**Kick-off: exhibition model of a robotic lunar lander**

Our client runs the public tour for a lunar lander programme. Its presenters have drawings and films, but nothing to show people. They need the first model soon, then three a year.

The model shows the lander at one-fifth scale. The craft itself is fixed:
- four spherical tanks, 750 mm across, in a ring on a 1,125 mm square
- four legs, with the feet on a 2.3 m square
- an instrument module with four upright solar panels, a horn antenna and a pair of rod antennas
- a sampling arm with 1.4 m reach, and a small rover parked on two rails

What the presenters need:
- They pose the arm and antennas by hand, and a pose stays all day, with 2 g of dust in the scoop. The horn sweeps 90° round and from level to 50° up. The scoop reaches the ground.
- The legs show both the flight stance and the landed one, with the body at least 25 mm lower and the feet flat in both.
- A visitor's 10 N on the scoop of the outstretched arm does no damage.
- The base leaves the engines in view from below. The lander lifts off it without tools.

Limits:
- With everything stowed it fits a display case 700 x 700 mm and 750 mm high inside.
- One person carries it: at most 8.5 kg with its base.
- It travels in crates 650 x 650 x 400 mm inside, and is taken apart and rebuilt on site with hand tools.
- It is used indoors. Many venues have no power at the case.
- Screws and other hardware are standard metric, so a venue can replace them.

A small model-making workshop builds it. It won't make moulds or dies for three a year, and it has no assembly fixtures, so pieces have to find their own place.

## Design

**1. The craft at one fifth, and what loads it**

The scale gives tanks of 150 mm on a 225 mm square, feet on 460 mm and an arm of 280 mm. Three load cases follow:
- Weight: I plan for 7 kg, so 69 N, or 17 N a foot. If the model rocks on two feet, each takes 35 N.
- The knock: 10 N x 0.28 m = 2.8 N m at the arm's base.
- Posing: each pivot must outlast its own load, yet turn by hand.

**2. The tank ring is the frame**

Solid tanks would weigh about 2 kg each (1.77 litres of resin), which uses up the mass limit. A hidden metal frame would need a fixture of its own, and the shells would then have to be fitted over it. So the shells carry the load: 3 mm printed resin, joined by four 94 mm cylindrical bays.

Glue alone would leave those joints to work in peel. An M5 tie rod therefore runs through each bay. At 1 N m it pulls about 1 kN (1 / (0.2 x 0.005)). An aluminium tube round the rod takes this from bulkhead to bulkhead, so the bay's wall stays unloaded. Under the washers the resin sees 1,000 N / 55 mm² = 18 MPa. It may creep, and the nuts are closed in, so the pull that remains must be tested before release. Two keys of unlike width let a bay go on one way only.

**3. Legs that sink and then lock**

Fixed legs show one stance. Sprung legs would let the stance depend on the weight they carry. I use a plain 8 mm rod in a 12 mm tube, locked by an M3 set screw, with two 7 mm braces hinged on the tank.
- When the foot swings up 10° about the brace hinge, the rod slides 20.6 mm and the body sinks 30 mm.
- The foot stands 166 mm out from that hinge and the strut passes it at 115 mm, so the strut carries 17 x 166 / 115 = 25 N, or 50 N on two feet.
- At 0.3 N m the screw presses with 500 N. Two faces at a friction of 0.15 hold 150 N.
- The screw's point runs in a neck of the rod, and the neck's ends are the stops.
- The leg tilts 10°, so the foot turns on an 8 mm ball that allows 12°.

**4. A base that suits both stances**

Sinking moves each foot 10.4 mm outward. Round holes would fit one stance only, and screws would need tools. The base is a 10 mm clear acrylic plate with four radial slots. A spigot under each sole drops in, and the sole covers its slot in both stances.

**5. Pivots that hold a pose and forgive a knock**

Geared motors need power, which many venues don't have at the case. A plain tight screw loses its grip as the faces wear. Each pivot is a shoulder screw with three disc springs under its head, which keep hub and acetal disc pressed together. A PTFE washer lies under the springs' shim. Friction is taken as 0.2 on acetal and 0.08 on PTFE.

| | Light, 5 | Heavy, 2 |
|---|---|---|
| Where | horn, rods, elbow, wrist | arm's base |
| Spring force | 190 N | 500 N |
| Slips at | about 0.2 N m | about 0.8 N m |
| Asked | 0.02 N m (horn, 30 g at 60 mm) | 0.06 N m (arm, 45 g at 140 mm) |

A knock therefore turns the arm before it strains it. At the end of travel an aluminium lug meets the end of its groove: 2.8 N m / 5.5 mm = 509 N on 2.5 x 2 mm, or 102 MPa. The heavy faces stay shut up to 500 N x 9 mm = 4.5 N m. The 6 x 4 mm arm tube sees 10 N x 263 mm / 17 mm³ = 155 MPa where it leaves its socket. That is well under the yield of 6061-T6, about 275 MPa.

**6. One cradle for rover and arm**

Fixed straight to a 3 mm bay, the arm would pry at a small glued patch. A nylon cradle carries arm, rails and rover together, and comes off with four M3 screws once the rover is off. With the arm pointing up and outward, the knock is 3.5 N m about the bay's axis. Over two rows 30 mm apart, that is 58 N a screw against 300 N of clamping.

The rails are bent from 1 mm sheet, and a wire stay holds up each outer end. The stay's hook ends 0.7 mm short of the wheels, so the rover rolls off once its two screws are out.

**7. A module that lifts off**

The model is 637 mm high and the crate 400 mm, so it must part at the deck. The module's walls are 3 mm ABS sheet with tabs and slots that square each other up. Their tongues, 20 mm wide in front and 14 mm behind, drop into the deck one way round. Four M3 screws clamp it down.

**Making, at three a year**
- Resin printing: tanks, bays, spheres and boxes. They are hollow, with 0.1 mm left for glue on each side of a seat.
- Nylon (PA12) powder printing: pieces with forks, or with inserts for screws. The forks' pin holes are drilled afterwards.
- Turning and milling in 6061-T6: legs, antennas and arm joints. The ball studs are brass.
- Laser cutting: acrylic base, ABS walls and cells, acetal discs; 5052-H32 for the flat radiator and for the rails, which are then bent.
- Bending: 304 wire for the stays.
- Bought: ISO screws, nuts and pins, shoulder screws, DIN disc springs, threaded inserts.
- There are no cables, lamps or boards. The solar cells are engraved sheet.

**Assembly**
1. Join lower tanks, tubes and bays. Tighten the tie rods, then close the tanks.
2. Fit brackets, thrusters and engines.
3. Pin the braces into the tank's forks while the glue in the foot's knuckle is wet. The tank then sets their spread and no fixture is needed. Add the struts.
4. Add spheres, boxes and radar.
5. Screw on the support, drop in the module, clamp it, and fit the radiator.
6. Set the arm's pivots on the bench and glue its post into the cradle. Screw on the cradle, then the rover.
7. Add the antennas and set the lander on its base.

For transport the horn, rods, module, rover and cradle unscrew.

**Check against the brief**
- Scale: met. Tanks 150 mm, feet on 460 mm, arm 283 mm to the scoop's lip, with the elbow at its stop.
- Case: met. 591 x 560 x 637 mm stowed, in 700 x 700 x 750 mm.
- Mass: 7 kg with the base, by estimate, of 8.5 kg allowed; to be weighed.
- Crates (650 x 650 x 400 mm): met. The ring with its legs is about 536 mm square and 305 mm high; the module, without horn and rods, is about 330 x 430 mm and 340 mm high; the base is 560 mm square.
- Hand tools, no power: met. Only screws are undone on site, and every axis is moved by hand.
- No moulds or fixtures: met for most pieces, which keys, pegs, pins and tabs place. Missed for the engine head, hatches, outrigger, upper strut eyes and the nose, rear and stereo cameras: each can turn on its one round seat, and must get a second peg or a flat. Missed too for the mast step, which can slide along the wall while it is glued, and must get a peg.
- First model soon: open until the workshop has planned its hours.
- Standard hardware: met for screws, nuts, pins and springs; missed for the pivots' PTFE washers and steel shims, which are special sizes. The pivots must be redrawn round catalogue washers that carry the springs' full rims; other thicknesses may call for deeper wells or longer screws.
- Poses: met by calculation. 2 g in the scoop adds only 0.006 N m. Holding all day is to be tested.
- Horn: met, 100° round and level to 60° (asked: 90° and 50°). The rods must be tilted up first, because the lower one's disc lies over the stowed horn. Nothing interlocks the two. With the rods fully upright, the horn can just touch their bar near 60°; at 50° it is clear. So the horn's stop must move to 50°, and the presenters' instructions must give the order.
- Scoop to the ground: met only over about 25° of azimuth, where it reaches 224 mm below a shoulder 206 mm up. Elsewhere the rover or a rail stay is in the way. That comes of putting both on one cradle; whether 25° is enough must still be asked of the client.
- 10 N on the scoop: met in the arm's own plane. Sideways, with the base at its stop, the elbow sees 10 N x 146 mm = 1.5 N m, and its faces part above 190 N x 6.5 mm = 1.2 N m. Tilting on the hub's edge, the forearm then pulls on the screw with 10 N x 152.5 mm / 6.5 mm = 235 N. For the 45 N above their setting the springs, at 190 N per 0.4 mm, give about 0.1 mm of the 0.2 mm they have left, and afterwards they close the faces again. So I expect no damage; to be tested.
- Stances: met. 30 mm lower, where 25 mm is asked, feet flat.
- Base: met. It is clear and open in the middle, and the lander lifts straight off.
- Weak spot: legs, masts and small fittings are pinned or glued, so repairing them is workshop work.

The model below still has the special washers, the seats that let pieces turn or slide, and the horn's 60° stop. They must be changed before it is released for making.

design.py (build123d, millimetres) builds the pieces and their assembly, and ends with product, the parts list, where each made piece names the folder of its shop programs. Its other words: bodies: what moves as one, the first standing still; joins: how the copies of a body hold; joints: a tree, each at 0 in the pose drawn; stops: copies that meet at the end of a range; loops: pins that close a linkage; order: each copy with the way it comes from, and how far; show: about six seconds of the product at work; yearly: how many are made in a year; spec: the ratings, loads, sizes and flows of such a product; drives: what moves each axis; tools: tool points with their payload. Part 1 of 4:

FILE: design.py
"""Exhibition model of the Luna-Glob lander: a ring of four tanks on tripod legs, with instrument module, arm and rover."""
from math import acos, asin, cos, degrees, hypot, radians, sin, sqrt, tan
from typing import NamedTuple

from build123d import *


# Fits and standard parts
GLUE = 0.1  # bond line on each side of a glued seat
RUNNING = 0.1  # play of the sliding and swivelling fits
LEAD, BORE_LEAD = 0.4, 0.3  # lead-in chamfers of pegs, and of machined bores
SNUG = 0.05  # play of a pin, journal or bonded end in a machined bore
LARGE_PEG_D, PEG_D, SMALL_PEG_D = 9, 6, 3  # locating pegs
PEG_FLOAT = 0.6  # each way in a slot, for the pitch error between two pegs
PIN_D, PIN_L, PIN_SPRUNG, EYE_BORE = 2, 10, 2.08, 2.2  # ISO 8751 coiled pins: sprung tight in the forks, free in the eyes
FORK_DRILL = 2.05  # clears the printed holes to the middle of the pins' H12
CROSS_PIN_D, CROSS_PIN_L = 1.5, 8  # ISO 2338; they clock the ends of braces and arm tubes
M2, M2_5, M3, M4, M5, M3_PITCH = 2, 2.5, 3, 4, 5, 0.5
PITCH = {M2_5: 0.45, M3: M3_PITCH, M5: 0.8}
TAP_ROOM, REAM_ROOM, REAM_STOCK = 2, 0.6, 0.25  # drilled beyond a blind thread, and beyond a reamed seat; left for the reamer
M2_CLEAR, M3_CLEAR, M4_CLEAR, M5_CLEAR = 2.4, 3.4, 4.5, 5.5  # ISO 273
M2_INSERT, M3_INSERT = (3, 3), (4, 4)  # hole and length of the heat-set inserts; their knurls are 0.4 larger than the hole
MELT_ROOM = 1  # under an insert, for the nylon that it displaces
PAN_SCREW_L, CRADLE_SCREW_L, PAN_HEAD = 10, 16, (5.6, 2.4)  # ISO 7045 M3
ROOF_SCREW_L, ROOF_HEAD_D, ROOF_SINK_D = 6, 4.48, 4.5  # ISO 10642 M2
CAP_SCREW_L, CAP_HEAD, CAP_WASHER = 40, (7, 4), (9, 4.3, 0.8)  # ISO 4762 and ISO 7089 M4; tightened to 0.5 N m, which is 600 N on the prints
MODULE_SCREW_L, MODULE_HEAD = 10, (5.5, 3)  # ISO 4762 M3
PLAIN_WASHER = (7, 3.2, 0.5)  # ISO 7089 M3, under the screws of module and cradle; at 0.2 N m each clamps with 300 N, 11 MPa on the nylon
SET_SCREW_L, DOG_POINT = 8, (2, 1.5)  # ISO 4028 M3
LOCK_SCREW_L = 5  # ISO 4026 M3
POST_SCREW_L, POST_HEAD = 4, (7, 1.5)  # DIN 921 M2.5
AXLE_D, AXLE_L, AXLE_THREAD_L, AXLE_HEAD = 4, 8, 4.5, (7, 1.8)  # DIN 923 M3 shoulder screws
M3_NUT, M4_NUT, M5_NUT, TIE_WASHER = (5.5, 2.4), (7, 3.2), (8, 4.7), (10, 5.3, 1)  # ISO 4032; ISO 7089 M5

# Clear stand
STAND_T, STAND_LOBE_D = 10, 100
STAND_EDGE = [(0, 86), (76, 162), (156, 181), (186, 236), (230, 230)]  # half an arm
STAND_ROUNDS = (32, 70, 55, 40)  # between the arms, shoulder, neck, lobe
STAND_HOLES = [(160, 60), (226, 25), (266, 14)]  # along each arm, across
STAND_WINDOW, STAND_WINDOW_ROUNDS = [(0, 41), (79, 79)], (40, 18)
STAND_SLOT, STAND_SLOT_W = (-1, 11), 14.6  # under each sole, along the arm: takes its spigot at any setting of the strut

# Tank ring
TANK_D, TANK_PITCH, TANK_Z = 150, 225, 166
TANK_R, TANK_OUT = TANK_D / 2, TANK_PITCH / sqrt(2)
SHELL, LIP_H, LIP_T, SHELL_RIB = 3, 4, 2, 12
BAY_D, BAY_L, BAY_SPIGOT = 94, 108, 8
BAY_R, BAY_BORE = BAY_D / 2, BAY_D - 2 * SHELL
TANK_FLAT = (TANK_PITCH - BAY_L) / 2
BAY_WAYS = (135, -135)  # seen from a tank, with its leg at 0
BAY_BEADS, BEAD_W, BEAD_H = (47.5, 51.5), 1.5, 0.7
BAY_PAD, BAY_PAD_Y, BAY_PAD_UP = (10, 22, 4), 37, 8
BAY_KEYS, BAY_KEY_H = {-90: 12, 0: 8}, 1.5  # round the bore, wide: a bay goes onto its tanks one way only
ENGINE_SLOT = (8.2, 6.8)  # for the engine ring's pegs: takes 1.1 of pitch error at each bay
TIE_L, TIE_UP = 132, 12  # tightened to 1 N m, which is 1 kN and 18 MPa under the washers
SPACER_D, SPACER_BORE, SPACER_L = 12, 6, BAY_L - 2 * SHELL  # bears the tie rod's pull from bulkhead to bulkhead
DIMPLE_D, DIMPLE_DEEP = 1.5, 0.8
SEAM_W, SEAM_DEEP = 0.7, 0.3  # a joint line on a printed piece
CORNERS = (225, 315, 45, 135)  # front left, front right, rear right, rear left
RIGHT, REAR, LEFT, FRONT = 0, 90, 180, 270
BOX_WAY, VENT_WAY, VENT_UP = 45, -27, 57
STUD_IN, STUD_SEAT, STUD_H = 34.5, 63, 22.5
STUD_FLOOR, STUD_BOSS_H = 4, 10  # between the stud and its nut inside the tank
CAP_SEAT = 74.4

# Turned outlines are rows of (diameter, height), or (diameter, height, radius of the arc that leads there)
FILLER_CAP = [(5.2, -4), (6, -3.6), (6, 0), (15, 0), (15, 2), (9, 3.5), (9, 6), (6, 6), (6, 8), (7.5, 8), (7.5, 10), (5.5, 11)]
FILLER_HEX, FILLER_HEX_Z = 8, (3.5, 6)  # across its flats; from, to
VENT_NIPPLE = [(2.4, -3), (3, -2.7), (3, 0), (9, 0), (9, 1), (3, 2.5), (3, 5.7), (2.4, 6)]
SUPPORT_STUD = [(13.2, 0), (14, 0.4), (14, 6), (7.5, 13), (7.5, 15.5), (10.5, 17.5), (10.5, STUD_H)]

# Boxes on the tanks, measured from the tank's centre
BOX_W, BOX_FACE_L, BOX_LEAN, BOX_WALL, BOX_LID_T = 62, 116, 16.5, 2, 1
BOX_FACE_AT = (89, 24)  # out, up
BOX_BACK = [(102, -35.5), (45, -35.5), (22, 55), (22, 77)]
BOX_PEGS, BOX_RIM = (18, 44), 5
DOME = [(11.2, -2), (12, -1.6), (12, 0), (40, 0), (40, 2), (0, 16, 21.3)]
DOME_UP, VALVE_PANEL_T = 4, 2
VALVE_COUNT, VALVE_PITCH = 5, 10
ROW_VALVE = [(5, 0), (5, 5), (2.5, 5), (2.5, 7), (4, 7), (4, 9), (2, 10)]
MANIFOLD_UNION, PANEL_SCREW_AT = (5, 7), (-7, 29)  # across, long
FILL_PORT, FILL_PORT_AT = [(4, 0), (4, 3), (7, 3), (7, 6), (4, 6), (4, 4.5)], (19, 43)
CANISTER = [(3, -17), (3, -13), (8, -12), (8, -7), (9.5, -7), (9.5, 10), (3, 11), (3, 16)]
SMALL_VALVE = [(2.5, -10), (2.5, -7), (7, -7), (7, -2), (5, -2), (5, 2), (7, 2), (7, 7), (3, 8), (3, 10)]

# Spheres, measured from the bay's axis
SPHERE_D, SPHERE_WALL = 78, 2
SPHERE_R = SPHERE_D / 2
BAY_SPHERE_AT = (-20, 0, 68)
SPHERE_FOOT_AT, SPHERE_FOOT_D, SPHERE_LUG = (22, 33, 51), (21, 4), (11, 6)
HATCH_D, HATCH_BORE, HATCH_SEAT, HATCH_T = 32, 26, 39.5, 2
HATCH_COLLAR = [(40, 33), (HATCH_D + 1, 36.5), (HATCH_D + 1, HATCH_SEAT)]
HATCH_BOSS_FLAT, HATCH_UNION = 4, (3.2, 5)  # the pipe's union: across, out to
HATCH_UP = {FRONT: 29, REAR: 5}
BOTTLE_OUT, BOTTLE_UP, BOTTLE_MOUTH = 84, (72, 4), 33
BOTTLE_BORE = 38  # leaves a land of 1.8 round the mouth
CRADLE_D, CRADLE_RIM, CRADLE_SKIRT_D = 62, 27, 52
STRAP_W, STRAP_T, STRAP_WRAP, STRAP_R, STRAP_WAYS = 4, 0.5, 126, SPHERE_R + GLUE / 2, (60, 180, 300)
STRAP_FLARE = [(0.2, 0), (3, 4.8), (6, 3.2), (16, STRAP_W / 2)]  # from the pole, half wide
LINE_VALVE = [(3, -19), (5, -19), (5, -14), (9, -13), (9, -3), (11, -3), (11, 4), (9, 4), (9, 7), (10.5, 7), (10.5, 10), (6, 13), (6, 16), (3, 19)]
LINE_AT, LINE_VALVES_Y, LINE_D = (37.5, -38), (-24, 31), 3

# Legs, measured out from the centre along the diagonal
FOOT_OUT, KNUCKLE_Z, BALL_Z, BALL_D = 325, 28, 20.5, 8
BRACE_SPREAD, BRACE_Z, BRACE_MEET = 61, 95, 2
STRUT_TOP, STRUT_LOW = Vector(236, 0, 195), Vector(321, 0, 36)
BRACE_HINGE = Vector(TANK_OUT, 0, BRACE_Z)
LEG_SWING, FOOT_SWING = 10, 12
STRUT_L = (STRUT_LOW - STRUT_TOP).length
STRUT_SHUT = BRACE_HINGE + (STRUT_LOW - BRACE_HINGE).rotate(Axis.Y, -LEG_SWING) - STRUT_TOP
STROKE = round(STRUT_L - STRUT_SHUT.length, 1)
STRUT_SWING = round(STRUT_SHUT.get_angle(STRUT_LOW - STRUT_TOP), 1)
BRACE_L = Vector(FOOT_OUT - TANK_OUT, BRACE_SPREAD - BRACE_MEET, BRACE_Z - KNUCKLE_Z).length
BRACE_SPLAY = degrees(asin((BRACE_SPREAD - BRACE_MEET) / BRACE_L))
TONGUE_T, TONGUE_L, TONGUE_ROOT_R, FORK_GAP, FORK_R = 3, 5.5, 1.5, 3.5, 4.5
EYE_HEAD = [(0, -3.5), (7, 0, 3.5)]
# A strut is a plain rod in a tube. It is slid to level the feet, or to the landed stance, and locked by a set screw in a neck of the rod.
LOCK_EASED = 180  # degrees
SLEEVE_D, SLEEVE_FROM, SLEEVE_L = 12, 18, 67
SLEEVE_TO = SLEEVE_FROM + SLEEVE_L
ROD_D, ROD_EYE_L = 8, 10.5
ROD_FROM, ROD_NECK_D, ROD_HOLE_L = 60, 6, 10
STRUT_EYE = [*EYE_HEAD, (7, 9), (11.5, 9), (12.5, 9.5), (12.5, SLEEVE_FROM), (ROD_D, SLEEVE_FROM), (ROD_D, 29.6), (ROD_D - 2 * LEAD, 30)]
ROD_L = round(STRUT_L - ROD_FROM - ROD_EYE_L, 1)
ROD_EYE = [*EYE_HEAD, (7, 6.5), (10, 6.5), (11, 7), (11, ROD_EYE_L), (4.9, ROD_EYE_L), (4.9, 19.6), (4.1, 20)]
GLAND = [(13, -8), (14, -7.5), (14, -2), (16, -2), (16, 0.5), (14, 0.5), (14, 3), (12.5, 4)]
BUSH_FLANGE, BUSH_D = 2, 10.4
BUSH = [(11.8, 0), (11.8, BUSH_FLANGE), (BUSH_D, BUSH_FLANGE), (BUSH_D, 17), (9.4, 19)]
CLAMP_AT, CLAMP_D, CLAMP_L, CLAMP_FACE, CLAMP_HOLES = 69, 14.5, 6, 11, (4, 2, 2.5)  # holes: aside, across, deep
ROD_NECK = (CLAMP_AT - ROD_FROM - DOG_POINT[0] / 2, CLAMP_AT - ROD_FROM + DOG_POINT[0] / 2 + STROKE)  # its ends stop the rod
STRUT_ROD = [(ROD_D - 2 * LEAD, 0), (ROD_D, LEAD), (ROD_D, ROD_NECK[0]), (ROD_NECK_D, ROD_NECK[0]), (ROD_NECK_D, ROD_NECK[1]), (ROD_D, ROD_NECK[1]),
             (ROD_D, ROD_L - LEAD), (ROD_D - 2 * LEAD, ROD_L)]
BRACE_D, BRACE_END_D, BRACE_EYE_L, STUB_L, STUB_D, FERRULE_D, FERRULE_L = 7, 6.4, 13, 17, 8, 9.5, 4.5
BRACE_SEAT = round(BRACE_L - STUB_L, 1)
BRACE_PEG_D, BRACE_PEG_L, BRACE_PIN_IN = 4, 8, 4
BRACE = [(0, -BRACE_END_D / 2), (BRACE_END_D, 0, BRACE_END_D / 2), (BRACE_END_D, BRACE_EYE_L), (BRACE_D, BRACE_EYE_L), (BRACE_D, BRACE_SEAT - FERRULE_L),
         (BRACE_END_D, BRACE_SEAT - FERRULE_L), (BRACE_END_D, BRACE_SEAT), (BRACE_PEG_D, BRACE_SEAT), (BRACE_PEG_D, BRACE_SEAT + BRACE_PEG_L - LEAD),
         (BRACE_PEG_D - 2 * LEAD, BRACE_SEAT + BRACE_PEG_L)]
NECK_D, NECK_L, KNUCKLE_BASE = 4, 11, 6  # above the ball's centre
BALL_STUD = [(0, -4), (BALL_D, 0, 4), (NECK_D, sqrt(12), 4), (NECK_D, NECK_L - LEAD), (NECK_D - 2 * LEAD, NECK_L)]
SOLE_T, PAD_D, PAD_T, PAD_BORE, PAD_BORE_L, PAD_MOUTH = 6, 76, 8.5, 14.1, 6.6, 7
SOLE_SPIGOT = [(12, -3), (14, -2), (14, 0)]
SOLE = [*SOLE_SPIGOT, (39, 0), (40, 0.5), (40, SOLE_T), (14, SOLE_T), (14, 12), (13.2, 12.4)]
CUP_FLOOR = BALL_Z - BALL_D / 2 - STAND_T
PAD = [(42, 0), (73, 4), (PAD_D, 5.5, 1.5), (PAD_D, 7), (73, PAD_T, 1.5)]
PAD_RIBS, PAD_RIB_W, PAD_POCKET, PAD_POCKET_DEEP, PAD_POCKET_R = 6, 2.5, (9, 23), 2.5, 1.6
BOSS_LOW, BOSS_HIGH = (BRACE_SPREAD, -64, 9), (46, -21, 24)  # sideways, up, radius
BOSS_PIN, BRACKET_PIN, KNUCKLE_PIN = Vector(0, BRACE_SPREAD, BRACE_Z - TANK_Z), STRUT_TOP - (TANK_OUT, 0, TANK_Z), STRUT_LOW - (FOOT_OUT, 0, BALL_Z)
BOSS_PEG_Y = 54
BOSS_TIP_Z, BOSS_TIP_R = -29.5, 17
BOSS_FRAME_OUT, BOSS_FRAME_WALL, BOSS_TAB_H, BOSS_SCREW_PITCH = 5.5, 1.3, 6, 4  # the open frame round the pin's end, and its tab on the cone
BRACKET_TOP, BRACKET_LOW, BRACKET_PEG_Z = 50, 23, 41

# Thruster clusters, measured from the tank's centre
THRUSTER_OUT, THRUSTER_PEG_Z = 75, -44
THRUSTER = [(6, 6), (10.5, 0), (12, 0), (5, 13), (5, 24), (7.5, 24), (7.5, 33), (5, 34)]
SIDE_THRUSTER = [(3, 3), (5, 0), (6.5, 0), (3, 6), (3, 9), (6.5, 9), (6.5, 15), (4, 15), (4, 22)]

# Engines, measured from the adapter ring's underside
RING_Z, RING_D, DISH_Z, DISH_T = 96, 210, 20, 2.5
MAIN_NOZZLE = [(60, -24), (60, -22), (53, -10), (44, 0), (38, 0), (38, 8), (22, 24), (22, 52), (16, 56)]
MAIN_BELL = [(57, -24), (36, -3), (16, 18)]
TURBOPUMP = [(8, -26), (16, -24), (16, -14), (24, -14), (24, -6), (14, -4), (14, 6), (30, 8), (30, 18), (12, 24)]
PUMP_UP, PUMP_SEAT, PUMP_PIPE_D, PUMP_PIPE_L = 34, 14, 5, 82
LANDING_NOZZLE = [(24, -28), (24, -25), (19, -12), (13, 0), (9, 0), (9, 11), (7, 12)]
LANDING_BELL, LANDING_OUT = [(21.5, -28), (10, -10)], 62

# Landing radar (left) and Doppler antenna (rear), measured from the bay's axis
RADAR_X, RADAR_W, RADAR_Z, RADAR_CORNER = (48, 102), 112, (-73, -47), 12
RADAR_SHELF_T, OUTRIGGER_Y, OUTRIGGER_TIP = 3, 24, (146, -37)
ALTIMETER = [(16, -20), (18, -18), (18, -14), (13, -13), (13, -12), (23, -12), (23, -8), (19, -5), (7, -4), (7, 0)]
RANGER, RANGER_OUT = [(28, -35), (28, -33.5), (10, -32), (10, -30), (13, -30), (13, -12), (14.5, -12), (14.5, -9), (8, -7), (8, 0)], 116
DOPPLER_DECK = (22, 126, 80, -42, 3)  # from, to, wide, underside, thick
DOPPLER_POST_AT, DOPPLER_LEAN, DOPPLER_POST, DOPPLER_FLARE = (126, 0, 8), 17, (13, 46), (22, 20)
SMALL_PANEL, SMALL_PANEL_CELLS, SMALL_PANEL_AT, SMALL_PANEL_WAY = (29, 34), (5, 5), (113, 28, -12), (36, 43)
SMALL_PANEL_LID = 2  # down to the seam round its housing
STAY_D, STAY_HOOK, STAY_BEND = 1.5, 7, 2.5
DOPPLER_STAY, DOPPLER_STAY_Y = ((47, 22), (84, -37)), 39

# Instrument module
SUPPORT_W, SUPPORT_L, DECK_Z, SUPPORT_T = 172, 238, 303, 2.5
SUPPORT_Z = TANK_Z + STUD_SEAT + STUD_H
SUPPORT_H, SUPPORT_FOOT, SUPPORT_SOLE = DECK_Z - SUPPORT_Z, 15, 7
ARCH_H, SIDE_ARCH, EAR = 46, (102, 84, 11), (22, 9)
STUD_X, STUD_Y = TANK_PITCH / 2 - STUD_IN, TANK_PITCH / 2
STUD_FLOAT = 0.9  # of each screw in the support, for the pitch error of prints and ring
WALL_T, WALL_Y, WALL_H = 3, 111, 227
TAB_W, TAB_X, SLOT_PLAY, SPINE_TABS = 20, 42, 0.3, (50, 175)
# The end walls' tongues drop through the deck and place the module; a screw through the foot of each cleat then draws it down onto the deck.
WALL_TONGUES, WALL_TONGUE_EDGE, WALL_TONGUE_L = {FRONT: 20, REAR: 14}, 71, 16  # unlike, so that the module seats one way only
WALL_PLAY, WALL_LEAD = 0.4, 1.5  # on each side of a tongue
SUPPORT_HOLE_AT = (77, 266)
KEY_W, KEY_H, NOTCH = 6, 2, 3  # tabs on the walls' top edges, and notches in their sides, place what is glued there
RIB_Z = (306, 523)
PANEL_W, PANEL_H, PANEL_T, PANEL_Z, PANEL_ANGLE, PANEL_APEX = 134, 230, 3, 299.5, 43, 208
CELLS, CELL_T, CELL_BORDER, CELL_GAP = (23, 19), 1, 2, 0.8
CELL_CORNER, CELL_RIM = 1.5, 0.6  # each sheet of cells lies in a rebate
CLIP_Z, CLIP_H, CLIP_GRIP, PANEL_FOOT_Z = (380, 445), 6, 8, (0.5, RIB_Z[0] - DECK_Z)
CLEAT_X, CLEAT_FOOT, CLEAT_BACK = 66, (11, 11, 4), (10, 6, 2.5, 11)  # back: wide below and above, thick, high
CLEAT_TENON, CLEAT_TENON_Z = (5, 4), 5  # through the wall
CLEAT_SCREW_IN, DECK_BOSS = 6.5, 13  # from the wall; round the insert under the deck
RADIATOR_W, RADIATOR_Y, RADIATOR_T, RADIATOR_Z, RADIATOR_SEAM = 326, (-122, 56), 2, 537, 0.8
RADIATOR_CHAMFER = 0.3  # breaks the cut edge on both faces
ROOF_POSTS = [(-78, -WALL_Y - WALL_T / 2, 0), (78, -WALL_Y - WALL_T / 2, 0), (0, -100, 90), (0, 45, 90)]  # x, y, turned
ROOF_POST = (12, 8, 10.5)
RACK_Y, RACK_Z, RACK_T, RACK_PEGS = (-80, 106), (4, 176), 1.5, [(-72, 12), (98, 168)]
EQUIPMENT = [(50, 102, 82, 130, 28, 3), (4, 104, 29, 77, 32, 6), (6, 64, 6, 25, 26, 0), (-12, 42, 118, 143, 26, 0), (-12, 42, 147, 172, 26, 0),
             (20, 45, 86, 113, 30, 2), (-40, 14, 82, 112, 24, 3), (-66, -4, 20, 74, 20, 4), (-74, -34, 128, 166, 22, 3)]  # y, y, z, z, deep, sockets
RACK_PEG_L = 2  # ends well short of the other rack, so that both lie flat in their glue
RACK_KNOB, RACK_KNOB_AT, SOCKET_PINS, SOCKET_PIN_PITCH = [(8, 0), (8, 10), (6, 13)], (101, 163), 3, 2.8
WHIP_AT, WHIP_D, WHIP_L = (17, 488), 4, 100
WHIP_FOOT = [(14, 0), (14, 2), (8, 12)]
ROOF_CAMERA_AT, ROOF_CAMERA_T = (-92, 5), 4
ROOF_RIB_X, ROOF_RIB_Z = -82, (-11, -28, -36)  # behind the camera, under the radiator: its top, its ends, its middle
SIDE_CAMERA_AT, SIDE_CAMERA_DIP = (77, 517), 25
SIDE_CAMERA_PEGS = (-5, 5)
SIDE_CAMERA = [(13, 0), (13, 43), (20, 44), (20, 47), (11, 47), (11, 43)]
LENS = [(14, -8), (14, 8), (11, 8), (11, 13), (8, 13), (8, 10)]
NOSE_CAMERA_Y, REAR_CAMERA_AT = -196, (24, 150)
TRACKER_AT, TRACKER_SPLAY, TRACKER_BODY, TRACKER_SEAT, TRACKER_FOOT = (0, 85, 527), 45, 30, 42, 8
HOOD = [(19.2, -4), (20, -3.6), (20, 0), (28, 0), (28, 7), (32, 7), (32, 8.5), (30, 8.5), (30, 15), (34, 15), (34, 16.5),
        (32, 16.5), (32, 22), (37, 22), (37, 26)]
HOOD_BORE = [(29, 26), (20, 5)]


class Pivot(NamedTuple):
    """The sizes of one kind of friction pivot."""
    hub_d: float
    hub_t: float
    stub: float  # from the axis to where the neck begins
    blend: float
    grip: float  # from the hub's rubbing face to the floor of its well
    well: float
    washer_d: float
    journal: float  # the screw's shoulder
    thread: float
    thread_l: float
    head: tuple
    key: float
    spring: tuple  # outside, bore, thick
    free: float  # height of the three springs
    fitted: float
    newtons: float
    lug_r: float
    lug_w: float


# Friction pivots of antennas and arm. The hub turns on an ISO 7379 shoulder screw, against an acetal disc that the stop lug keys to the tapped piece.
# Under the head lie three DIN 2093 A disc springs in series, a steel shim and a PTFE washer, so no two metal faces rub. The shoulder is guided in a
# reamed seat of the tapped piece and doesn't bottom: the screw is turned in until the springs have gone two thirds of their way, and locked by a nut
# behind or by a screw from the side. Wear and the scatter of the pieces are taken up in the same way
# The light pivot slips at 0.22 N m, where horn and forearm ask 0.02. The heavy one, at the arm's base, slips at 0.8 N m, where the outstretched arm
# asks 0.06; its faces stay shut up to 4.5 N m across the axis, and 10 N at the scoop is 2.8.
LIGHT = Pivot(hub_d=13, hub_t=9, stub=7, blend=2.5, grip=3.6, well=9.5, washer_d=9, journal=4, thread=M3, thread_l=7, head=(7, 3), key=2,
              spring=(8, 4.2, 0.4), free=1.8, fitted=1.4, newtons=190, lug_r=4, lug_w=2)
HEAVY = Pivot(hub_d=18, hub_t=13, stub=10, blend=3, grip=5, well=14, washer_d=13.5, journal=6, thread=M5, thread_l=9.5, head=(10, 4.5), key=3,
              spring=(12.5, 6.2, 0.7), free=3, fitted=2.5, newtons=500, lug_r=5.5, lug_w=2.5)
SPRING_COUNT, SPRING_LAND, FRICTION_T, THRUST_T, SHIM_T, TAKE_UP = 3, 0.3, 0.5, 0.5, 0.5, 0.7
PIVOT_SCREW_L, LONG_PIVOT_SCREW_L, LARGE_PIVOT_SCREW_L = 8, 12, 16  # of their shoulders
NUT_SEAT, LOCK_IN = 6, 4  # behind the tapped piece's face: where a lock nut bears, and where a lock screw meets the shoulder
HUB_D, HUB_T, HUB_BLEND = LIGHT.hub_d, LIGHT.hub_t, LIGHT.blend
YOKE_H, YOKE_FOOT, YOKE_FACE = 16, 5.3, 7.5  # the cheek stands back, so that screw and washers drop past its stop lug
YOKE_CHEEK = (YOKE_FACE, YOKE_FACE + NUT_SEAT)
YOKE_HUB = Vector(0, YOKE_FACE - FRICTION_T - HUB_T / 2, YOKE_H)
YOKE_PIN_AT, YOKE_PIN_IN = Vector(-HUB_D / 2, sum(YOKE_CHEEK) / 2, 9), 2.5

# Antennas
HORN_AT, HORN_AZIMUTH, HORN_ELEVATION = Vector(22.5, -128, 566.5), -17, 15
HORN_POST, TENON_W, HORN_NECK_D, HORN_ROOT = 10, 6, 6.5, 18
HORN_STUD_L, HORN_TAP_L = 10, 6  # M3
HORN = [(11, HORN_ROOT), (11, 19.5), (HORN_NECK_D, 19.5), (HORN_NECK_D, 24), (11, 24), (11, 25.5), (7, 25.5), (7, 28.5), (9, 34), (14, 34),
        (14, 35.5), (9.5, 35.5), (9.5, 38.5), (20, 62), (27, 62), (27, 63.5), (24, 63.5), (24, 66.5), (27, 76), (36, 76),
        (36, 77.5), (32, 77.5), (32, 89)]
HORN_BORE = [(30, 89), (23, 75), (10, 52)]
MAST_PIVOT, MAST_LEAN, MAST_W, MAST_T = Vector(4.5, -131, 594), 24, 9, NUT_SEAT
MAST_H = MAST_PIVOT.Z - RIB_Z[1] - WALL_T
MAST_FOOT_X = MAST_PIVOT.X - MAST_H * tan(radians(MAST_LEAN))
MAST_HOLES, MAST_HOLE_D, MAST_TENON_T = (18, 52), 3, 4
MAST_TENON_Y = MAST_PIVOT.Y + MAST_T - MAST_TENON_T / 2
TENON_L, STEP_WALL = 12, 5
POST_HOLE_Z = 4
ROCKER_L, ROCKER_W, ROCKER_FACE, ROD_SPACING, ROD_TILT = 48, 7, 5, 33, 25
ROCKER_FLANGE, ROCKER_STEP = 1.2, 0.8  # its web lies behind the flange that carries the rods
ROD_THREAD = [(2.2, -4.5), (M3, -4.1), (M3, -1), (2.3, -1), (2.3, 0)]
ROD_ANTENNA = [*ROD_THREAD, (4.5, 0), (4.5, 7), (10, 7), (10, 8), (5.5, 8), (5.5, 31), (27, 31), (27, 32.2),
               (5.5, 32.2), (5.5, 35), (9, 35), (9, 38), (8, 38.5)]

# Sampling arm
SHOULDER_AT, ARM_RISE, ARM_FOLD = Vector(167, -14, 206), 54, 3.5
UPPER_ARM_L, FOREARM_L = 140, 128
ARM_D, ARM_BORE, ARM_SOCKET_D, ARM_SOCKET_L, ARM_PIN_IN = 6, 4, 8, 10, 5  # 10 N at the scoop bends the upper tube with 155 MPa
SCOOP_R, SCOOP_W, SCOOP_WALL, SCOOP_SPAN, SCOOP_TUBE_D = 18, 18, 1.2, (-20, 75), 12
SCOOP_LIP = 18  # degrees from the edge to the seam of its blade
TURRET_H, TURRET_FOOT, TURRET_BACK = 20, 13, 7  # the shoulder stands back from the azimuth axis, so that the two screws pass each other
TURRET_HUB = Vector(-TURRET_BACK, HUB_T / 2 - HEAVY.hub_t - FRICTION_T - HEAVY.hub_d / 2, TURRET_H)
ARM_FOOT = SHOULDER_AT - TURRET_HUB - (0, 0, FRICTION_T)
ARM_POST, ARM_POST_L, ARM_POST_WALL = HEAVY.hub_d, 15, 5  # square, let into the cradle
TURRET_ROOM, KEY_WAY_D = 30, 8  # in the cradle: for the turret's swing, and for the key to the azimuth screw from below
SHELF_Z, SHELF_X, SHELF_T = 189.5, (158, 175), 7
ARM_ROOM = [(161, SHELF_Z), (SHELF_X[1], 170), (SHELF_X[1], SHELF_Z)]  # cut from the shelf's front half for the lowered arm
STEREO_AT, STEREO_LEAN, STEREO_H = (168, 44), 14, 78

# Rover and rails
ROVER_X, ROVER_L, ROVER_W, ROVER_TRAY_W = 235, 142, 96, 76
ROVER_Z, ROVER_H, ROVER_DECK_T = 131, 10, 2.5
ROVER_PANEL, ROVER_CELLS, ROVER_PANEL_X, ROVER_FRAME_H = (116, 84), (10, 2), -10, 3
ROVER_MAST_X, ROVER_MAST_PEGS = 62, (-20, 10)
ROVER_SOCKET_DEEP = 5  # for the mast's pegs
ROVER_SCREWS = [(174, -20), (174, 20)]
SENSOR, SENSOR_AT, SENSOR_LENS = (20, 14, 40), (39, -15, 9), [(9, 0), (9, 4), (6, 4), (6, 3)]
WHEEL_D, WHEEL_W, WHEEL_BASE, WHEEL_Y, GROUSERS, TYRE_W = 33, 11, 114, 43, 18, 1.5
WHEEL_PLAY, WHEEL_WELL = 0.25, 8.5  # on the axle screw's shoulder, across and along; round its head
HUB_CAP_D, HUB_CAP_Z, HUB_CAP_H, HUB_CAP_T = 11, 9, 2.2, 1
FENDER = [(-9, 19.5), (10, 17.5), (10, 20), (-9, 23)]  # from the axle
ROCKER_Z, ROCKER_T, ROCKER_KEY, ROVER_KNEE = 134.5, 4, (10, 4), (46, -16)
RAIL_X, RAIL_Y, RAIL_Z, RAIL_W, RAIL_H, RAIL_T = (128, 306), 56, 79, 16, 12, 1
WHEEL_Z = RAIL_Z + RAIL_T + WHEEL_D / 2
RAIL_HOLE_D, RAIL_HOLE_PITCH, RAIL_HOLE_COUNT, RAIL_HOLE_FROM, RAIL_HOLE_UP = 5, 10, 10, 168, 7.3
RAIL_NOSE = 6
RAIL_CHAMFER = 0.2  # breaks the four long edges
RAIL_SCREWS, RAIL_SCREW_Y, RAIL_SCREW_HOLE = (134, 148), 47, 3.6
CRADLE_W, LEDGE_T, BEAM_H = 68, 4, 10
CRADLE_SIDE = [(128, 114), (154, 114), (162, ROVER_Z - LEDGE_T), (182, ROVER_Z - LEDGE_T), (182, ROVER_Z), (163, ROVER_Z), (163, 146), (SHELF_X[1], 158),
               (SHELF_X[1], SHELF_Z), (140, SHELF_Z), (128, 130)]
# Two rows of screws, above and below the bay's axis, take the arm's moment as pull and push
CRADLE_SCREW_Y, CRADLE_SCREW_Z = 26, 15
CRADLE_HOLES = [(y, z) for z in (CRADLE_SCREW_Z, -CRADLE_SCREW_Z) for y in (CRADLE_SCREW_Y, -CRADLE_SCREW_Y)]
CRADLE_FACE, CRADLE_NUT_SEAT, CRADLE_WELL_D = CRADLE_SIDE[5][0] - TANK_PITCH / 2, 40, 7.6  # the seats are measured from the bay's axis
RAIL_STAY, RAIL_STAY_OFF = ((169, 175), (274, RAIL_Z + RAIL_HOLE_UP)), 3
RAIL_HOOK = RAIL_STAY_OFF + RAIL_T + 0.3  # passes right through the web, and stays clear of the wheels
STAY_FORK_X, STAY_FORK_W, STAY_FORK_H, STAY_BRIDGE_L, STAY_FORK_STOP = (-7, 5), 4.5, 5, 4, 1.5  # along the stay from its hook
RAIL_WEB_HOLES = [*((RAIL_HOLE_FROM + k * RAIL_HOLE_PITCH, RAIL_HOLE_D) for k in range(RAIL_HOLE_COUNT)), (RAIL_STAY[1][0], STAY_D + 0.3)]

# Ranges of the friction pivots. A lug on the tapped piece runs in a closed groove of the hub, and ends each range
AZIMUTH_RANGE, LINK_SWING = [-60, 40], 160
RANGES = {"horn azimuth": AZIMUTH_RANGE, "rod tilt": [0, 65], "horn elevation": [-HORN_ELEVATION, 45], "arm azimuth": AZIMUTH_RANGE,
          "arm shoulder": [-LINK_SWING, 0], "arm elbow": [0, LINK_SWING], "arm wrist": [-60, 60]}
# All lugs are aluminium. 10 N at the outstretched scoop bears with 100 MPa on a lug's end at the base and 90 at the elbow, well under half of what yields.
LUG_H, LUG_SPAN = 2.5, 50
GROOVE_DEEP, GROOVE_PLAY, PRINTED_GROOVE_PLAY = 2.3, 0.15, 0.3
POST_STOP, CHEEK_STOP = 190, 360 - ARM_RISE - LINK_SWING / 2  # where the lug stands on the horn's post, and on the cheeks of yoke and turret
ROOT_STOP = CHEEK_STOP + ARM_RISE - 180
TIP_STOP = ROOT_STOP + LINK_SWING + ARM_FOLD
STOP_WAYS = {"horn azimuth": POST_STOP - HORN_AZIMUTH, "rod tilt": 270 - MAST_LEAN - ROD_TILT, "horn elevation": CHEEK_STOP - HORN_ELEVATION,
             "arm azimuth": 0, "arm shoulder": ROOT_STOP, "arm elbow": ROOT_STOP + LINK_SWING,
             "arm wrist": TIP_STOP + 180 - ARM_RISE + ARM_FOLD}  # the same lugs, seen from the hub

ADD, CUT = Mode.ADD, Mode.SUBTRACT
STANDING = (Align.CENTER, Align.CENTER, Align.MIN)
SIDES = (1, -1)
TO_FRONT, TO_X, FLIP = Rot(90, 0, 0), Rot(0, 90, 0), Rot(180, 0, 0)  # where these turn a piece's z
HUB_FACES = {size: Pos(0, size.hub_t - HUB_T / 2, 0) * TO_FRONT for size in (LIGHT, HEAVY)}  # a hub's rubbing face, from the axis of its neck
HUB_FACE = HUB_FACES[LIGHT]


# Features that many pieces share

def polar(length, angle):
    return length * cos(radians(angle)), length * sin(radians(angle))


def way(up, round_z=0):
    """The unit vector that rises by one angle and is turned from +x by the other."""
    return Vector(*polar(cos(radians(up)), round_z), sin(radians(up)))


def facing(origin, direction):
    return Plane(origin, z_dir=direction).location


def outline(points, plane=Plane.XY):
    with BuildSketch(plane) as sketch:
        Polygon(*points, align=None)
    return sketch.sketch


def turned(rows):
    """The solid of revolution of a turned outline, about z."""
    rows = [(0, rows[0][1])] * (rows[0][0] > 0) + list(rows) + [(0, rows[-1][1])] * (rows[-1][0] > 0)
    with BuildPart() as solid:
        with BuildSketch(Plane.XZ):
            with BuildLine():
                for a, b in zip(rows, rows[1:] + rows[:1]):
                    ends = (a[0] / 2, a[1]), (b[0] / 2, b[1])
                    RadiusArc(*ends, -b[2]) if len(b) > 2 else Line(*ends)
            make_face()
        revolve(axis=Axis.Z)
    return solid.part


def fitting(rows, origin=(0, 0, 0), direction=(0, 0, 1), mode=ADD):
    add(facing(origin, direction) * turned(rows), mode=mode)


def bar(start, end, d, mode=ADD):
    along = Vector(end) - Vector(start)
    add(Solid.make_cylinder(d / 2, along.length, Plane(start, z_dir=along)), mode=mode)


def block(x, y, z, mode=ADD):
    """A box between limits; a single number is a size about the middle."""
    limits = [sorted(v) if isinstance(v, tuple) else (-v / 2, v / 2) for v in (x, y, z)]
    add(Solid.make_box(*(b - a for a, b in limits), Plane([a for a, _ in limits])), mode=mode)


def peg(root, tip, d=PEG_D):
    along = Vector(tip) - Vector(root)
    fitting([(d, 0), (d, along.length - LEAD), (d - 2 * LEAD, along.length)], root, along)


def socket(mouth, inward, d, depth):
    """A blind hole with a lead-in, for a glued peg of diameter d."""
    bore = d + 2 * GLUE
    fitting([(bore + LEAD, 0), (bore, LEAD), (bore, depth)], mouth, inward, CUT)


def peg_slot(d, plane=Plane.XY):
    """The slot for the second of two glued pegs; the plane's x points along the pair. The first peg places the piece, and this one clocks it."""
    with BuildSketch(plane) as slot:
        SlotCenterToCenter(2 * PEG_FLOAT, d + 2 * GLUE)
    return slot.sketch


def drilled(mouth, inward, d, depth):
    fitting([(d, 0), (d, depth), (0, depth + 0.3 * d)], mouth, inward, CUT)


def tapped(mouth, inward, depth, d=M3):
    """A blind threaded hole."""
    drilled(mouth, inward, d - PITCH[d], depth + TAP_ROOM)
    fitting([(d, 0), (d, depth)], mouth, inward, CUT)


def dimple(mouth, inward, d=DIMPLE_D):
    fitting([(d, -DIMPLE_DEEP), (d, DIMPLE_DEEP)], mouth, inward, CUT)


def cross_hole(middle, along):
    fitting([(CROSS_PIN_D + SNUG, -CROSS_PIN_L / 2 - 1), (CROSS_PIN_D + SNUG, CROSS_PIN_L / 2 + 1)], middle, along, CUT)


def hexagon(across, plane=Plane.XY):
    with BuildSketch(plane) as sketch:
        RegularPolygon(across / 2, 6, major_radius=False)
    return sketch.sketch


def insert_hole(mouth, inward, depth, insert=M3_INSERT, clear=M3_CLEAR):
    d, length = insert[0], insert[1] + MELT_ROOM
    fitting([(d, 0), (d, length), (clear, length), (clear, depth)], mouth, inward, CUT)


def journal_hole(face, outward, depth, bore, grip, well):
    """The bore for a shoulder screw from the rubbing face, with a well for its head."""
    fitting([(bore, 0), (bore, grip - BORE_LEAD), (bore + 2 * BORE_LEAD, grip), (well, grip), (well, depth)], face, outward, CUT)


def arc_slot(radius, start, span, wide):
    with BuildSketch() as slot:
        with BuildLine():
            middle = CenterArc((0, 0), radius, start, span)
        SlotArc(middle, wide)
    return slot.sketch


def lug_plan(angle, size=LIGHT, play=0):
    return arc_slot(size.lug_r, angle - LUG_SPAN / 2, LUG_SPAN, size.lug_w + 2 * play)


def groove_plan(joint, size=LIGHT, play=GROOVE_PLAY):
    (low, high), short = RANGES[joint], degrees(play / size.lug_r)
    return arc_slot(size.lug_r, STOP_WAYS[joint] - high - LUG_SPAN / 2 + short, high - low + LUG_SPAN - 2 * short, size.lug_w + 2 * play)


def pivot_bore(face, joint, depth, size=LIGHT, play=GROOVE_PLAY):
    """The hub's side of a pivot, above that face: bore, well and stop groove."""
    inward = face.z_axis.direction
    journal_hole(face.position, inward, depth, size.journal + SNUG, size.grip, size.well)
    extrude(face * groove_plan(joint, size, play), GROOVE_DEEP, dir=inward, mode=CUT)


def head_seat(size):
    """From a hub's rubbing face to the underside of the screw's head."""
    return size.grip + THRUST_T + SHIM_T + size.fitted


def seat_depth(size, shoulder):
    return shoulder - head_seat(size) - FRICTION_T + TAKE_UP


def blind_depth(size, shoulder):
    return seat_depth(size, shoulder) + size.thread_l + PITCH[size.thread]


def pivot_seat(face, lug_angle, through=None, size=LIGHT, shoulder=PIVOT_SCREW_L):
    """The tapped side of a pivot, below that face: stop lug, seat for the screw's shoulder, and a thread that is blind or goes through that thickness."""
    mouth, inward, bore, deep = face.position, -face.z_axis.direction, size.journal + SNUG, seat_depth(size, shoulder)
    extrude(face * lug_plan(lug_angle, size), LUG_H, dir=-inward)
    if through:
        bar(mouth, mouth + inward * through, size.thread, CUT)
    else:
        tapped(mouth, inward, blind_depth(size, shoulder), size.thread)
    fitting([(bore + 2 * BORE_LEAD, 0), (bore, BORE_LEAD), (bore, deep), (bore - REAM_STOCK, deep), (bore - REAM_STOCK, deep + REAM_ROOM)], mouth, inward, CUT)


def cell_rim(size, border):
    """A low rim on z = 0 that places a sheet of cells."""
    block(size[0] + 2 * border, size[1] + 2 * border, (0, CELL_RIM))
    block(size[0] + 2 * GLUE, size[1] + 2 * GLUE, (0, CELL_RIM), CUT)


def tank_seat():
    add(Solid.make_sphere(TANK_R + GLUE).rotate(Axis.Z, 200), mode=CUT)


def bay_seat():
    bar((0, -BAY_L, 0), (0, BAY_L, 0), BAY_D + 2 * GLUE, CUT)


def bay_peg(up):
    peg(way(up) * (BAY_R + 1.5), way(up) * (BAY_R - SHELL - 1))


def tube(d, bore, length):
    with BuildPart() as piece:
        with BuildSketch():
            Circle(d / 2)
            Circle(bore / 2, mode=CUT)
        extrude(amount=length)
    return piece.part


def chamfered(d, length):
    return [(d - 2 * LEAD, 0), (d, LEAD), (d, length - LEAD), (d - 2 * LEAD, length)]


def mirrored(shape):
    with BuildPart() as piece:
        mirror(shape, about=Plane.XZ)
    return piece.part


# Stand

def four_arms(half):
    """A four-armed outline from half an arm, which runs from the y axis to the diagonal."""
    arm = [Vector(y, x) for x, y in half] + [Vector(x, y) for x, y in half[-2:0:-1]]
    return [tuple(p.rotate(Axis.Z, 90 * k))[:2] for k in range(4) for p in arm]


def make_stand():
    with BuildPart() as stand:
        with BuildSketch() as plan:
            Polygon(*four_arms(STAND_EDGE), align=None)
            with PolarLocations(FOOT_OUT, 4, 45):
                Circle(STAND_LOBE_D / 2)
            corners = plan.vertices().group_by(lambda v: round(hypot(v.X, v.Y)))
            for group, radius in zip(corners, STAND_ROUNDS):
                fillet([v for v in plan.vertices() if any(v.distance_to(c) < 0.01 for c in group)], radius)
            for out, d in STAND_HOLES:
                with PolarLocations(out, 4, 45):
                    Circle(d / 2, mode=CUT)
            with PolarLocations(FOOT_OUT + sum(STAND_SLOT) / 2, 4, 45):
                SlotCenterToCenter(STAND_SLOT[1] - STAND_SLOT[0], STAND_SLOT_W, mode=CUT)
        extrude(amount=STAND_T)
        with BuildSketch() as window:
            Polygon(*four_arms(STAND_WINDOW), align=None)
            fillet(window.vertices().sort_by_distance((0, 0, 0))[:4], STAND_WINDOW_ROUNDS[0])
            fillet(window.vertices().sort_by_distance((0, 0, 0))[-4:], STAND_WINDOW_ROUNDS[1])
        extrude(amount=STAND_T, mode=CUT)
    return stand.part


# Tanks: origin at the centre, +x toward the leg. The seam between the two shells is drawn, though it is filled before the last coat of paint

def tank_half(keep):
    with BuildPart() as room:
        Sphere(TANK_R - SHELL)
        for angle in BAY_WAYS:
            bar(way(0, angle) * (TANK_FLAT - SHELL), way(0, angle) * TANK_D, TANK_D, CUT)
    with BuildPart() as half:
        Sphere(TANK_R)
        for angle in BAY_WAYS:
            bar(way(0, angle) * TANK_FLAT, way(0, angle) * TANK_D, TANK_D, CUT)
        split(bisect_by=Plane.XY, keep=keep)
        add(room.part, mode=CUT)
    return half.part


def bay_keys(play=0):
    """The keys in both ends of a bay's bore; with play, their keyways in the spigots."""
    root, tip, lead = BAY_L / 2 - BAY_SPIGOT - 3, BAY_L / 2 - 1 - (0 if play else LEAD), 0 if play else 1
    with BuildPart() as keys:
        for up, wide in BAY_KEYS.items():
            half = [(wide / 2 + play, root), (wide / 2 + play, tip - 1), (wide / 2 + play - lead, tip)]
            floor = Plane(way(up) * (BAY_BORE / 2 - BAY_KEY_H - play), x_dir=way(up - 90), z_dir=way(up))
            for side in SIDES:
                key = [(u, side * v) for u, v in half] + [(-u, side * v) for u, v in half[::-1]]
                extrude(outline(key, floor), SHELL, dir=way(up))
    return keys.part


def make_tank_bottom():
    lip_d, spigot_d = TANK_D - 2 * SHELL - 6 * GLUE, BAY_BORE - 2 * GLUE
    with BuildPart() as lip:
        fitting([(lip_d + SHELL, -LIP_H), (lip_d + SHELL, 0), (lip_d, 0), (lip_d, LIP_H - LEAD), (lip_d - 2 * LEAD, LIP_H)])
        Cylinder(lip_d / 2 - LIP_T, 2 * LIP_H, mode=CUT)
        for angle in BAY_WAYS:
            bar(way(0, angle) * (TANK_FLAT - SHELL_RIB), way(0, angle) * TANK_D, TANK_D, CUT)
    with BuildPart() as shell:
        add(tank_half(Keep.BOTTOM))
        add(lip.part)
        for angle in BAY_WAYS:  # bulkheads with the bays' spigots
            out = way(0, angle)
            fitting([(spigot_d, -SHELL), (spigot_d, BAY_SPIGOT - LEAD), (spigot_d - 2 * LEAD, BAY_SPIGOT),
                     (spigot_d - 2 * SHELL, BAY_SPIGOT), (spigot_d - 2 * SHELL, SHELL)], out * TANK_FLAT, out)
            add(Pos(out * TANK_PITCH / 2) * Rot(0, 0, angle / 3) * bay_keys(GLUE), mode=CUT)
            collar = out * (TANK_FLAT + BAY_SPIGOT) + (0, 0, TIE_UP)
            bar(collar, collar - out * BAY_SPIGOT, SPACER_D + 2 * SHELL)
            socket(collar, -out, SPACER_D, BAY_SPIGOT - SHELL)
            bar((0, 0, TIE_UP), out * TANK_R + (0, 0, TIE_UP), M5_CLEAR, CUT)
        for side in SIDES:
            bar((0, side * BOSS_PEG_Y, -TANK_R), (0, side * BOSS_PEG_Y, -TANK_R / 2), PEG_D + 2 * GLUE, CUT)
        bar((0, 0, THRUSTER_PEG_Z), (TANK_R, 0, THRUSTER_PEG_Z), PEG_D + 2 * GLUE, CUT)
    return shell.part


def make_yellow_tank_top():
    stud, stud_d = way(0, BAY_WAYS[0]) * STUD_IN + (0, 0, STUD_SEAT), SUPPORT_STUD[1][0]
    with BuildPart() as shell:
        add(tank_half(Keep.TOP))
        for angle in BAY_WAYS:
            bar(way(0, angle) * (TANK_FLAT - 2 * SHELL), way(0, angle) * TANK_R, BAY_BORE, CUT)
        with BuildPart():  # rib between the two bays
            add(Solid.make_sphere(TANK_R - SHELL / 2))
            add(Solid.make_sphere(TANK_R - SHELL_RIB), mode=CUT)
            block((-TANK_R, -STUD_IN), SHELL_RIB, (0, TANK_R), Mode.INTERSECT)
        with BuildPart():  # boss under the support stud
            bar(stud - (0, 0, STUD_BOSS_H), stud + (0, 0, STUD_BOSS_H), stud_d + 4)
            Sphere(TANK_R - SHELL / 2, mode=Mode.INTERSECT)
        bar(stud, stud + (0, 0, STUD_H), stud_d + 2 * GLUE, CUT)
        bar(stud, stud - (0, 0, STUD_BOSS_H), M4_CLEAR, CUT)
        extrude(hexagon(M4_NUT[0] + 2 * GLUE, Plane(stud - (0, 0, STUD_FLOOR), x_dir=(1, 0, 0))), -STUD_BOSS_H, mode=CUT)
        for out, rows in ((way(90), FILLER_CAP), (way(VENT_UP, VENT_WAY), VENT_NIPPLE)):
            bar(out * CAP_SEAT, out * TANK_D, rows[3][0] + 2 * GLUE, CUT)
            bar(out * (TANK_R - 2 * SHELL), out * TANK_R, rows[1][0] + 2 * GLUE, CUT)
        bar((0, 0, BRACKET_PEG_Z), (TANK_R, 0, BRACKET_PEG_Z), LARGE_PEG_D + 2 * GLUE, CUT)
        (low, high), to_box = BOX_PEGS, way(0, BOX_WAY)
        bar((0, 0, low), to_box * TANK_R + (0, 0, low), LARGE_PEG_D + 2 * GLUE, CUT)
        extrude(peg_slot(LARGE_PEG_D, Plane((0, 0, high), x_dir=(0, 0, 1), z_dir=to_box)), TANK_R, mode=CUT)
    return shell.part


def make_teal_tank_top():
    return mirrored(make_yellow_tank_top())


def make_tie_spacer():
    return tube(SPACER_D, SPACER_BORE, SPACER_L)


def make_filler_cap():
    low, high = FILLER_HEX_Z
    with BuildPart() as cap:
        fitting(FILLER_CAP)
        with BuildSketch(Plane.XY.offset(low)):
            Circle(FILLER_HEX)
            RegularPolygon(FILLER_HEX / 2, 6, major_radius=False, mode=CUT)
        extrude(amount=high - low, mode=CUT)
    return cap.part


def make_vent_nipple():
    return turned(VENT_NIPPLE)


def make_support_stud():
    with BuildPart() as stud:
        fitting(SUPPORT_STUD)
        Hole(M4_CLEAR / 2)
    return stud.part


def tank_skin(z):
    return sqrt(TANK_R ** 2 - z ** 2)


BOX_FACE = Plane((BOX_FACE_AT[0], 0, BOX_FACE_AT[1]), x_dir=(0, 1, 0), z_dir=way(BOX_LEAN))
BOX_TOP, BOX_LOW = (BOX_FACE.from_local_coords((0, side * BOX_FACE_L / 2)) for side in SIDES)

def make_tank_box():
    side = outline([(BOX_TOP.X, BOX_TOP.Z), (BOX_LOW.X, BOX_LOW.Z), *BOX_BACK], Plane.XZ)
    room = offset(side, -BOX_WALL, kind=Kind.INTERSECTION)
    with BuildPart() as box:
        extrude(side, BOX_W / 2, both=True)
        extrude(room, BOX_W / 2 - BOX_WALL, both=True, mode=CUT)
        with Locations(BOX_FACE):
            Box(BOX_W - 2 * BOX_RIM, BOX_FACE_L - 2 * BOX_RIM, 3 * BOX_WALL, mode=CUT)
        extrude(side, BOX_WALL, both=True)  # web that carries the pegs
        tank_seat()
        for z in BOX_PEGS:
            peg((tank_skin(z) + 14, 0, z), (tank_skin(z) - 7, 0, z), LARGE_PEG_D)
    return box.part


def box_lid(thickness):
    with BuildPart() as lid:
        with BuildSketch():
            RectangleRounded(BOX_W - 1, BOX_FACE_L - 1, 1)
        extrude(amount=thickness)
        for side in SIDES:  # two steps place it in the box's openings
            block((side * (BOX_WALL + SLOT_PLAY), side * (BOX_W / 2 - BOX_RIM - GLUE)), BOX_FACE_L - 2 * (BOX_RIM + SLOT_PLAY), (-BOX_LID_T, 0))
        chamfer(lid.edges().group_by(Axis.Z)[0], LEAD)
    return lid.part


def make_box_lid():
    return box_lid(BOX_LID_T)


def make_valve_panel():
    face, edge, top = VALVE_PANEL_T, BOX_W / 2, BOX_FACE_L / 2 + 4.5
    with BuildPart() as panel:
        add(box_lid(face))
        with Locations((0, DOME_UP, face)):
            Hole(DOME[1][0] / 2 + GLUE)
        for side in SIDES:
            fitting(FILL_PORT, (side * FILL_PORT_AT[0], FILL_PORT_AT[1], face))
            with Locations((side * FILL_PORT_AT[0], FILL_PORT_AT[1], face)):
                block(2, (-6.5, 0), (0, 2.5))  # its spout
        dimple((*PANEL_SCREW_AT, face), (0, 0, -1))
        bar((-edge, top, -1), (edge, top, -1), LINE_D)  # manifold with its row of valves
        with Locations((-2, top, -1)), GridLocations(VALVE_PITCH, 0, VALVE_COUNT + 1, 1):
            Cylinder(MANIFOLD_UNION[0] / 2, MANIFOLD_UNION[1], rotation=(0, 90, 0))
        with Locations((-2, top, -1)), GridLocations(VALVE_PITCH, 0, VALVE_COUNT, 1):
            Box(6.5, 6, 7)
            block(4, (-7, 0), (1, 1 + face))
            bar((0, 0, 0), (0, 0, 6), 4)
            fitting(ROW_VALVE, direction=(0, 1, 0))
        fitting(CANISTER, (-17, -44, face + 4), (1, 0, 0))  # filter
        fitting(SMALL_VALVE, (20, -37, face + 3), (0, 1, 0))
        bar((11, -41, face + 3), (20, -41, face + 3), 2.5)
        block((edge - 2, edge + 5), (22, 32), (0, face))  # pressure sensor beside the panel
        fitting(CANISTER, (edge + 5.5, 27, -1), (0, 1, 0))
        for y in (36, -22):  # two shelves of valves toward the bay
            extrude(outline([(2 - edge, y + 3), (-edge - 20, y + 3), (-edge - 20, y), (2 - edge, y - 6)]), face, dir=(0, 0, 1))
            for x in (-edge - 7, -edge - 15.5):
                fitting(SMALL_VALVE, (x, y - 9, 0.5), (0, 1, 0))
    return panel.part


def make_dome():
    return turned(DOME)


def make_thruster_cluster():
    x, z = THRUSTER_OUT, THRUSTER_PEG_Z
    with BuildPart() as cluster:
        extrude(outline([(x - 22, z + 9), (x + 4, z + 7), (x + 6, z - 18), (x - 8, z - 18), (x - 28, z - 6)], Plane.XZ), 4.5, both=True)
        block((x - 9, x + 17), (-10, 23), (z - 18.5, z - 16.5))  # valve shelf
        block((x - 9, x + 5), (9, 23), (z - 35, z - 33))
        fitting(THRUSTER, (x, 0, z - 49))
        fitting(SMALL_VALVE, (x, 0, z + 8))
        for dx, y in ((-5, 13), (1, 19)):
            fitting(SMALL_VALVE, (x + dx, y, z - 26.5))
            fitting(SMALL_VALVE, (x + dx, y, z - 8))
        fitting(SMALL_VALVE, (x + 12, 0, z - 1), (1, 0, 0))
        fitting(SIDE_THRUSTER, (x + 34, 0, z - 15), (-1, 0, 0))
        fitting(SIDE_THRUSTER, (x + 9, -25, z - 20), (0, 1, 0))
        tank_seat()
        peg((tank_skin(z) + 5, 0, z), (tank_skin(z) - 7, 0, z))
    return cluster.part


# Bays and what they carry: origin on the bay's axis, which is y; +x points outward

def bay(peg_holes):
    with BuildPart() as piece:
        bar((0, -BAY_L / 2, 0), (0, BAY_L / 2, 0), BAY_D)
        for y in (side * at for side in SIDES for at in BAY_BEADS):
            bar((0, y - BEAD_W / 2, 0), (0, y + BEAD_W / 2, 0), BAY_D + 2 * BEAD_H)
        bar((0, -BAY_L / 2, 0), (0, BAY_L / 2, 0), BAY_BORE, CUT)
        add(bay_keys())
        for up in peg_holes:
            bar((0, 0, 0), way(up) * BAY_D, PEG_D + 2 * GLUE, CUT)
        with BuildSketch():
            SlotOverall(*ENGINE_SLOT)
        extrude(amount=-BAY_D, mode=CUT)
    return piece.part


def sphere_lugs(play=0):
    """The two lugs on a bay that its sphere's feet point to."""
    (x, y, z), (long, wide) = SPHERE_FOOT_AT, SPHERE_LUG
    with BuildPart() as lugs:
        with Locations(*((x + long / 4, side * y, 0) for side in SIDES)):
            block(long + 2 * play, wide + 2 * play, (BAY_R / 2, z + play))
        bar((0, -BAY_L, 0), (0, BAY_L, 0), BAY_D - SHELL, CUT)
    return lugs.part


def make_front_bay():
    wide, long, high = BAY_PAD
    with BuildPart() as piece:
        add([bay([90, -45]), sphere_lugs()])
        with Locations(*(Rot(0, -BAY_PAD_UP, 0) * Pos(BAY_R, side * BAY_PAD_Y, 0) for side in SIDES)):
            block((-2, 1), wide, long)
            block((0, high), wide - 4, long - 3)
            for side in SIDES:
                dimple((high, 0, side * (long / 2 - 3.5)), (-1, 0, 0))
    return piece.part


def make_rear_bay():
    x, z = DOPPLER_STAY[0]
    with BuildPart() as piece:
        add([bay([90, -45]), sphere_lugs()])
        for side in SIDES:  # lugs for the stays
            face = side * (DOPPLER_STAY_Y - STAY_BEND)
            block((x - 12, x + 3), (face - side * 5, face), (z - 4, z + 9))
            for up in (2.5, 6.5):
                dimple((x + 3, face - side * 2.5, z + up), (-1, 0, 0))
            bar((x, face, z), (x, face - side * 5, z), STAY_D + 2 * GLUE, CUT)
        bar((0, -DOPPLER_STAY_Y, 0), (0, DOPPLER_STAY_Y, 0), BAY_BORE, CUT)
    return piece.part


def make_left_bay():
    return bay([*BOTTLE_UP, -55])


def make_right_bay():
    with BuildPart() as piece:
        add(bay([0]))
        for y, z in CRADLE_HOLES:  # seats for the nuts of the cradle's screws
            seat = Vector(CRADLE_NUT_SEAT, y, z)
            with BuildPart():
                bar(seat - (SHELL, 0, 0), (BAY_R, y, z), 2 * M3_NUT[0])
                bar((0, -BAY_L, 0), (0, BAY_L, 0), BAY_D - SHELL, Mode.INTERSECT)
            extrude(hexagon(M3_NUT[0] + 2 * GLUE, Plane(seat, x_dir=(0, 0, 1), z_dir=(-1, 0, 0))), SHELL, mode=CUT)
            bar(seat, (BAY_R, y, z), M3_CLEAR, CUT)
    return piece.part


def bay_sphere(hatch_up):
    centre, out = Vector(BAY_SPHERE_AT), way(hatch_up)
    x, y, z = SPHERE_FOOT_AT
    with BuildPart() as sphere:
        with Locations(centre):
            Sphere(SPHERE_R, rotation=(0, 0, 180))
        fitting(HATCH_COLLAR, centre, out)
        for side in SIDES:
            foot = Vector(x, side * y, z) - centre
            fitting([(SPHERE_FOOT_D[0], SPHERE_R - 2), (SPHERE_FOOT_D[1], foot.length)], centre, foot)
        with BuildPart(mode=CUT):
            with Locations(centre):
                Sphere(SPHERE_R - SPHERE_WALL, rotation=(0, 0, 180))
            bar((0, -BAY_L, 0), (0, BAY_L, 0), BAY_D + 2 * SPHERE_WALL, CUT)
        bar(centre, centre + out * HATCH_SEAT, HATCH_BORE, CUT)
        add(sphere_lugs(GLUE), mode=CUT)
        bay_seat()
        bay_peg(90)
    return sphere.part


def make_front_sphere():
    return bay_sphere(HATCH_UP[FRONT])


def make_rear_sphere():
    return bay_sphere(HATCH_UP[REAR])


def make_hatch():
    with BuildPart() as hatch:
        fitting([(HATCH_D, 0), (HATCH_D, HATCH_T - 0.5), (HATCH_D - 1, HATCH_T), (11, HATCH_T), (10, HATCH_T + 1.5)])
        peg((0, 0, 0), (0, 0, -SHELL), HATCH_BORE - 2 * GLUE)
        block((HATCH_BOSS_FLAT, HATCH_D / 2), HATCH_D, (HATCH_T, 2 * HATCH_T), CUT)
        block(6, 5, (HATCH_T, HATCH_T + 4))
        block((0, HATCH_UNION[1]), HATCH_UNION[0], (HATCH_T, HATCH_T + 3.7))
        bar((0, 0, HATCH_T + 2.4), (HATCH_D / 2, 0, HATCH_T + 2.4), 2.2)
        block((0, HATCH_D / 2 - 1), 1.6, (HATCH_T, HATCH_T + 2.4))  # web under the pipe
    return hatch.part
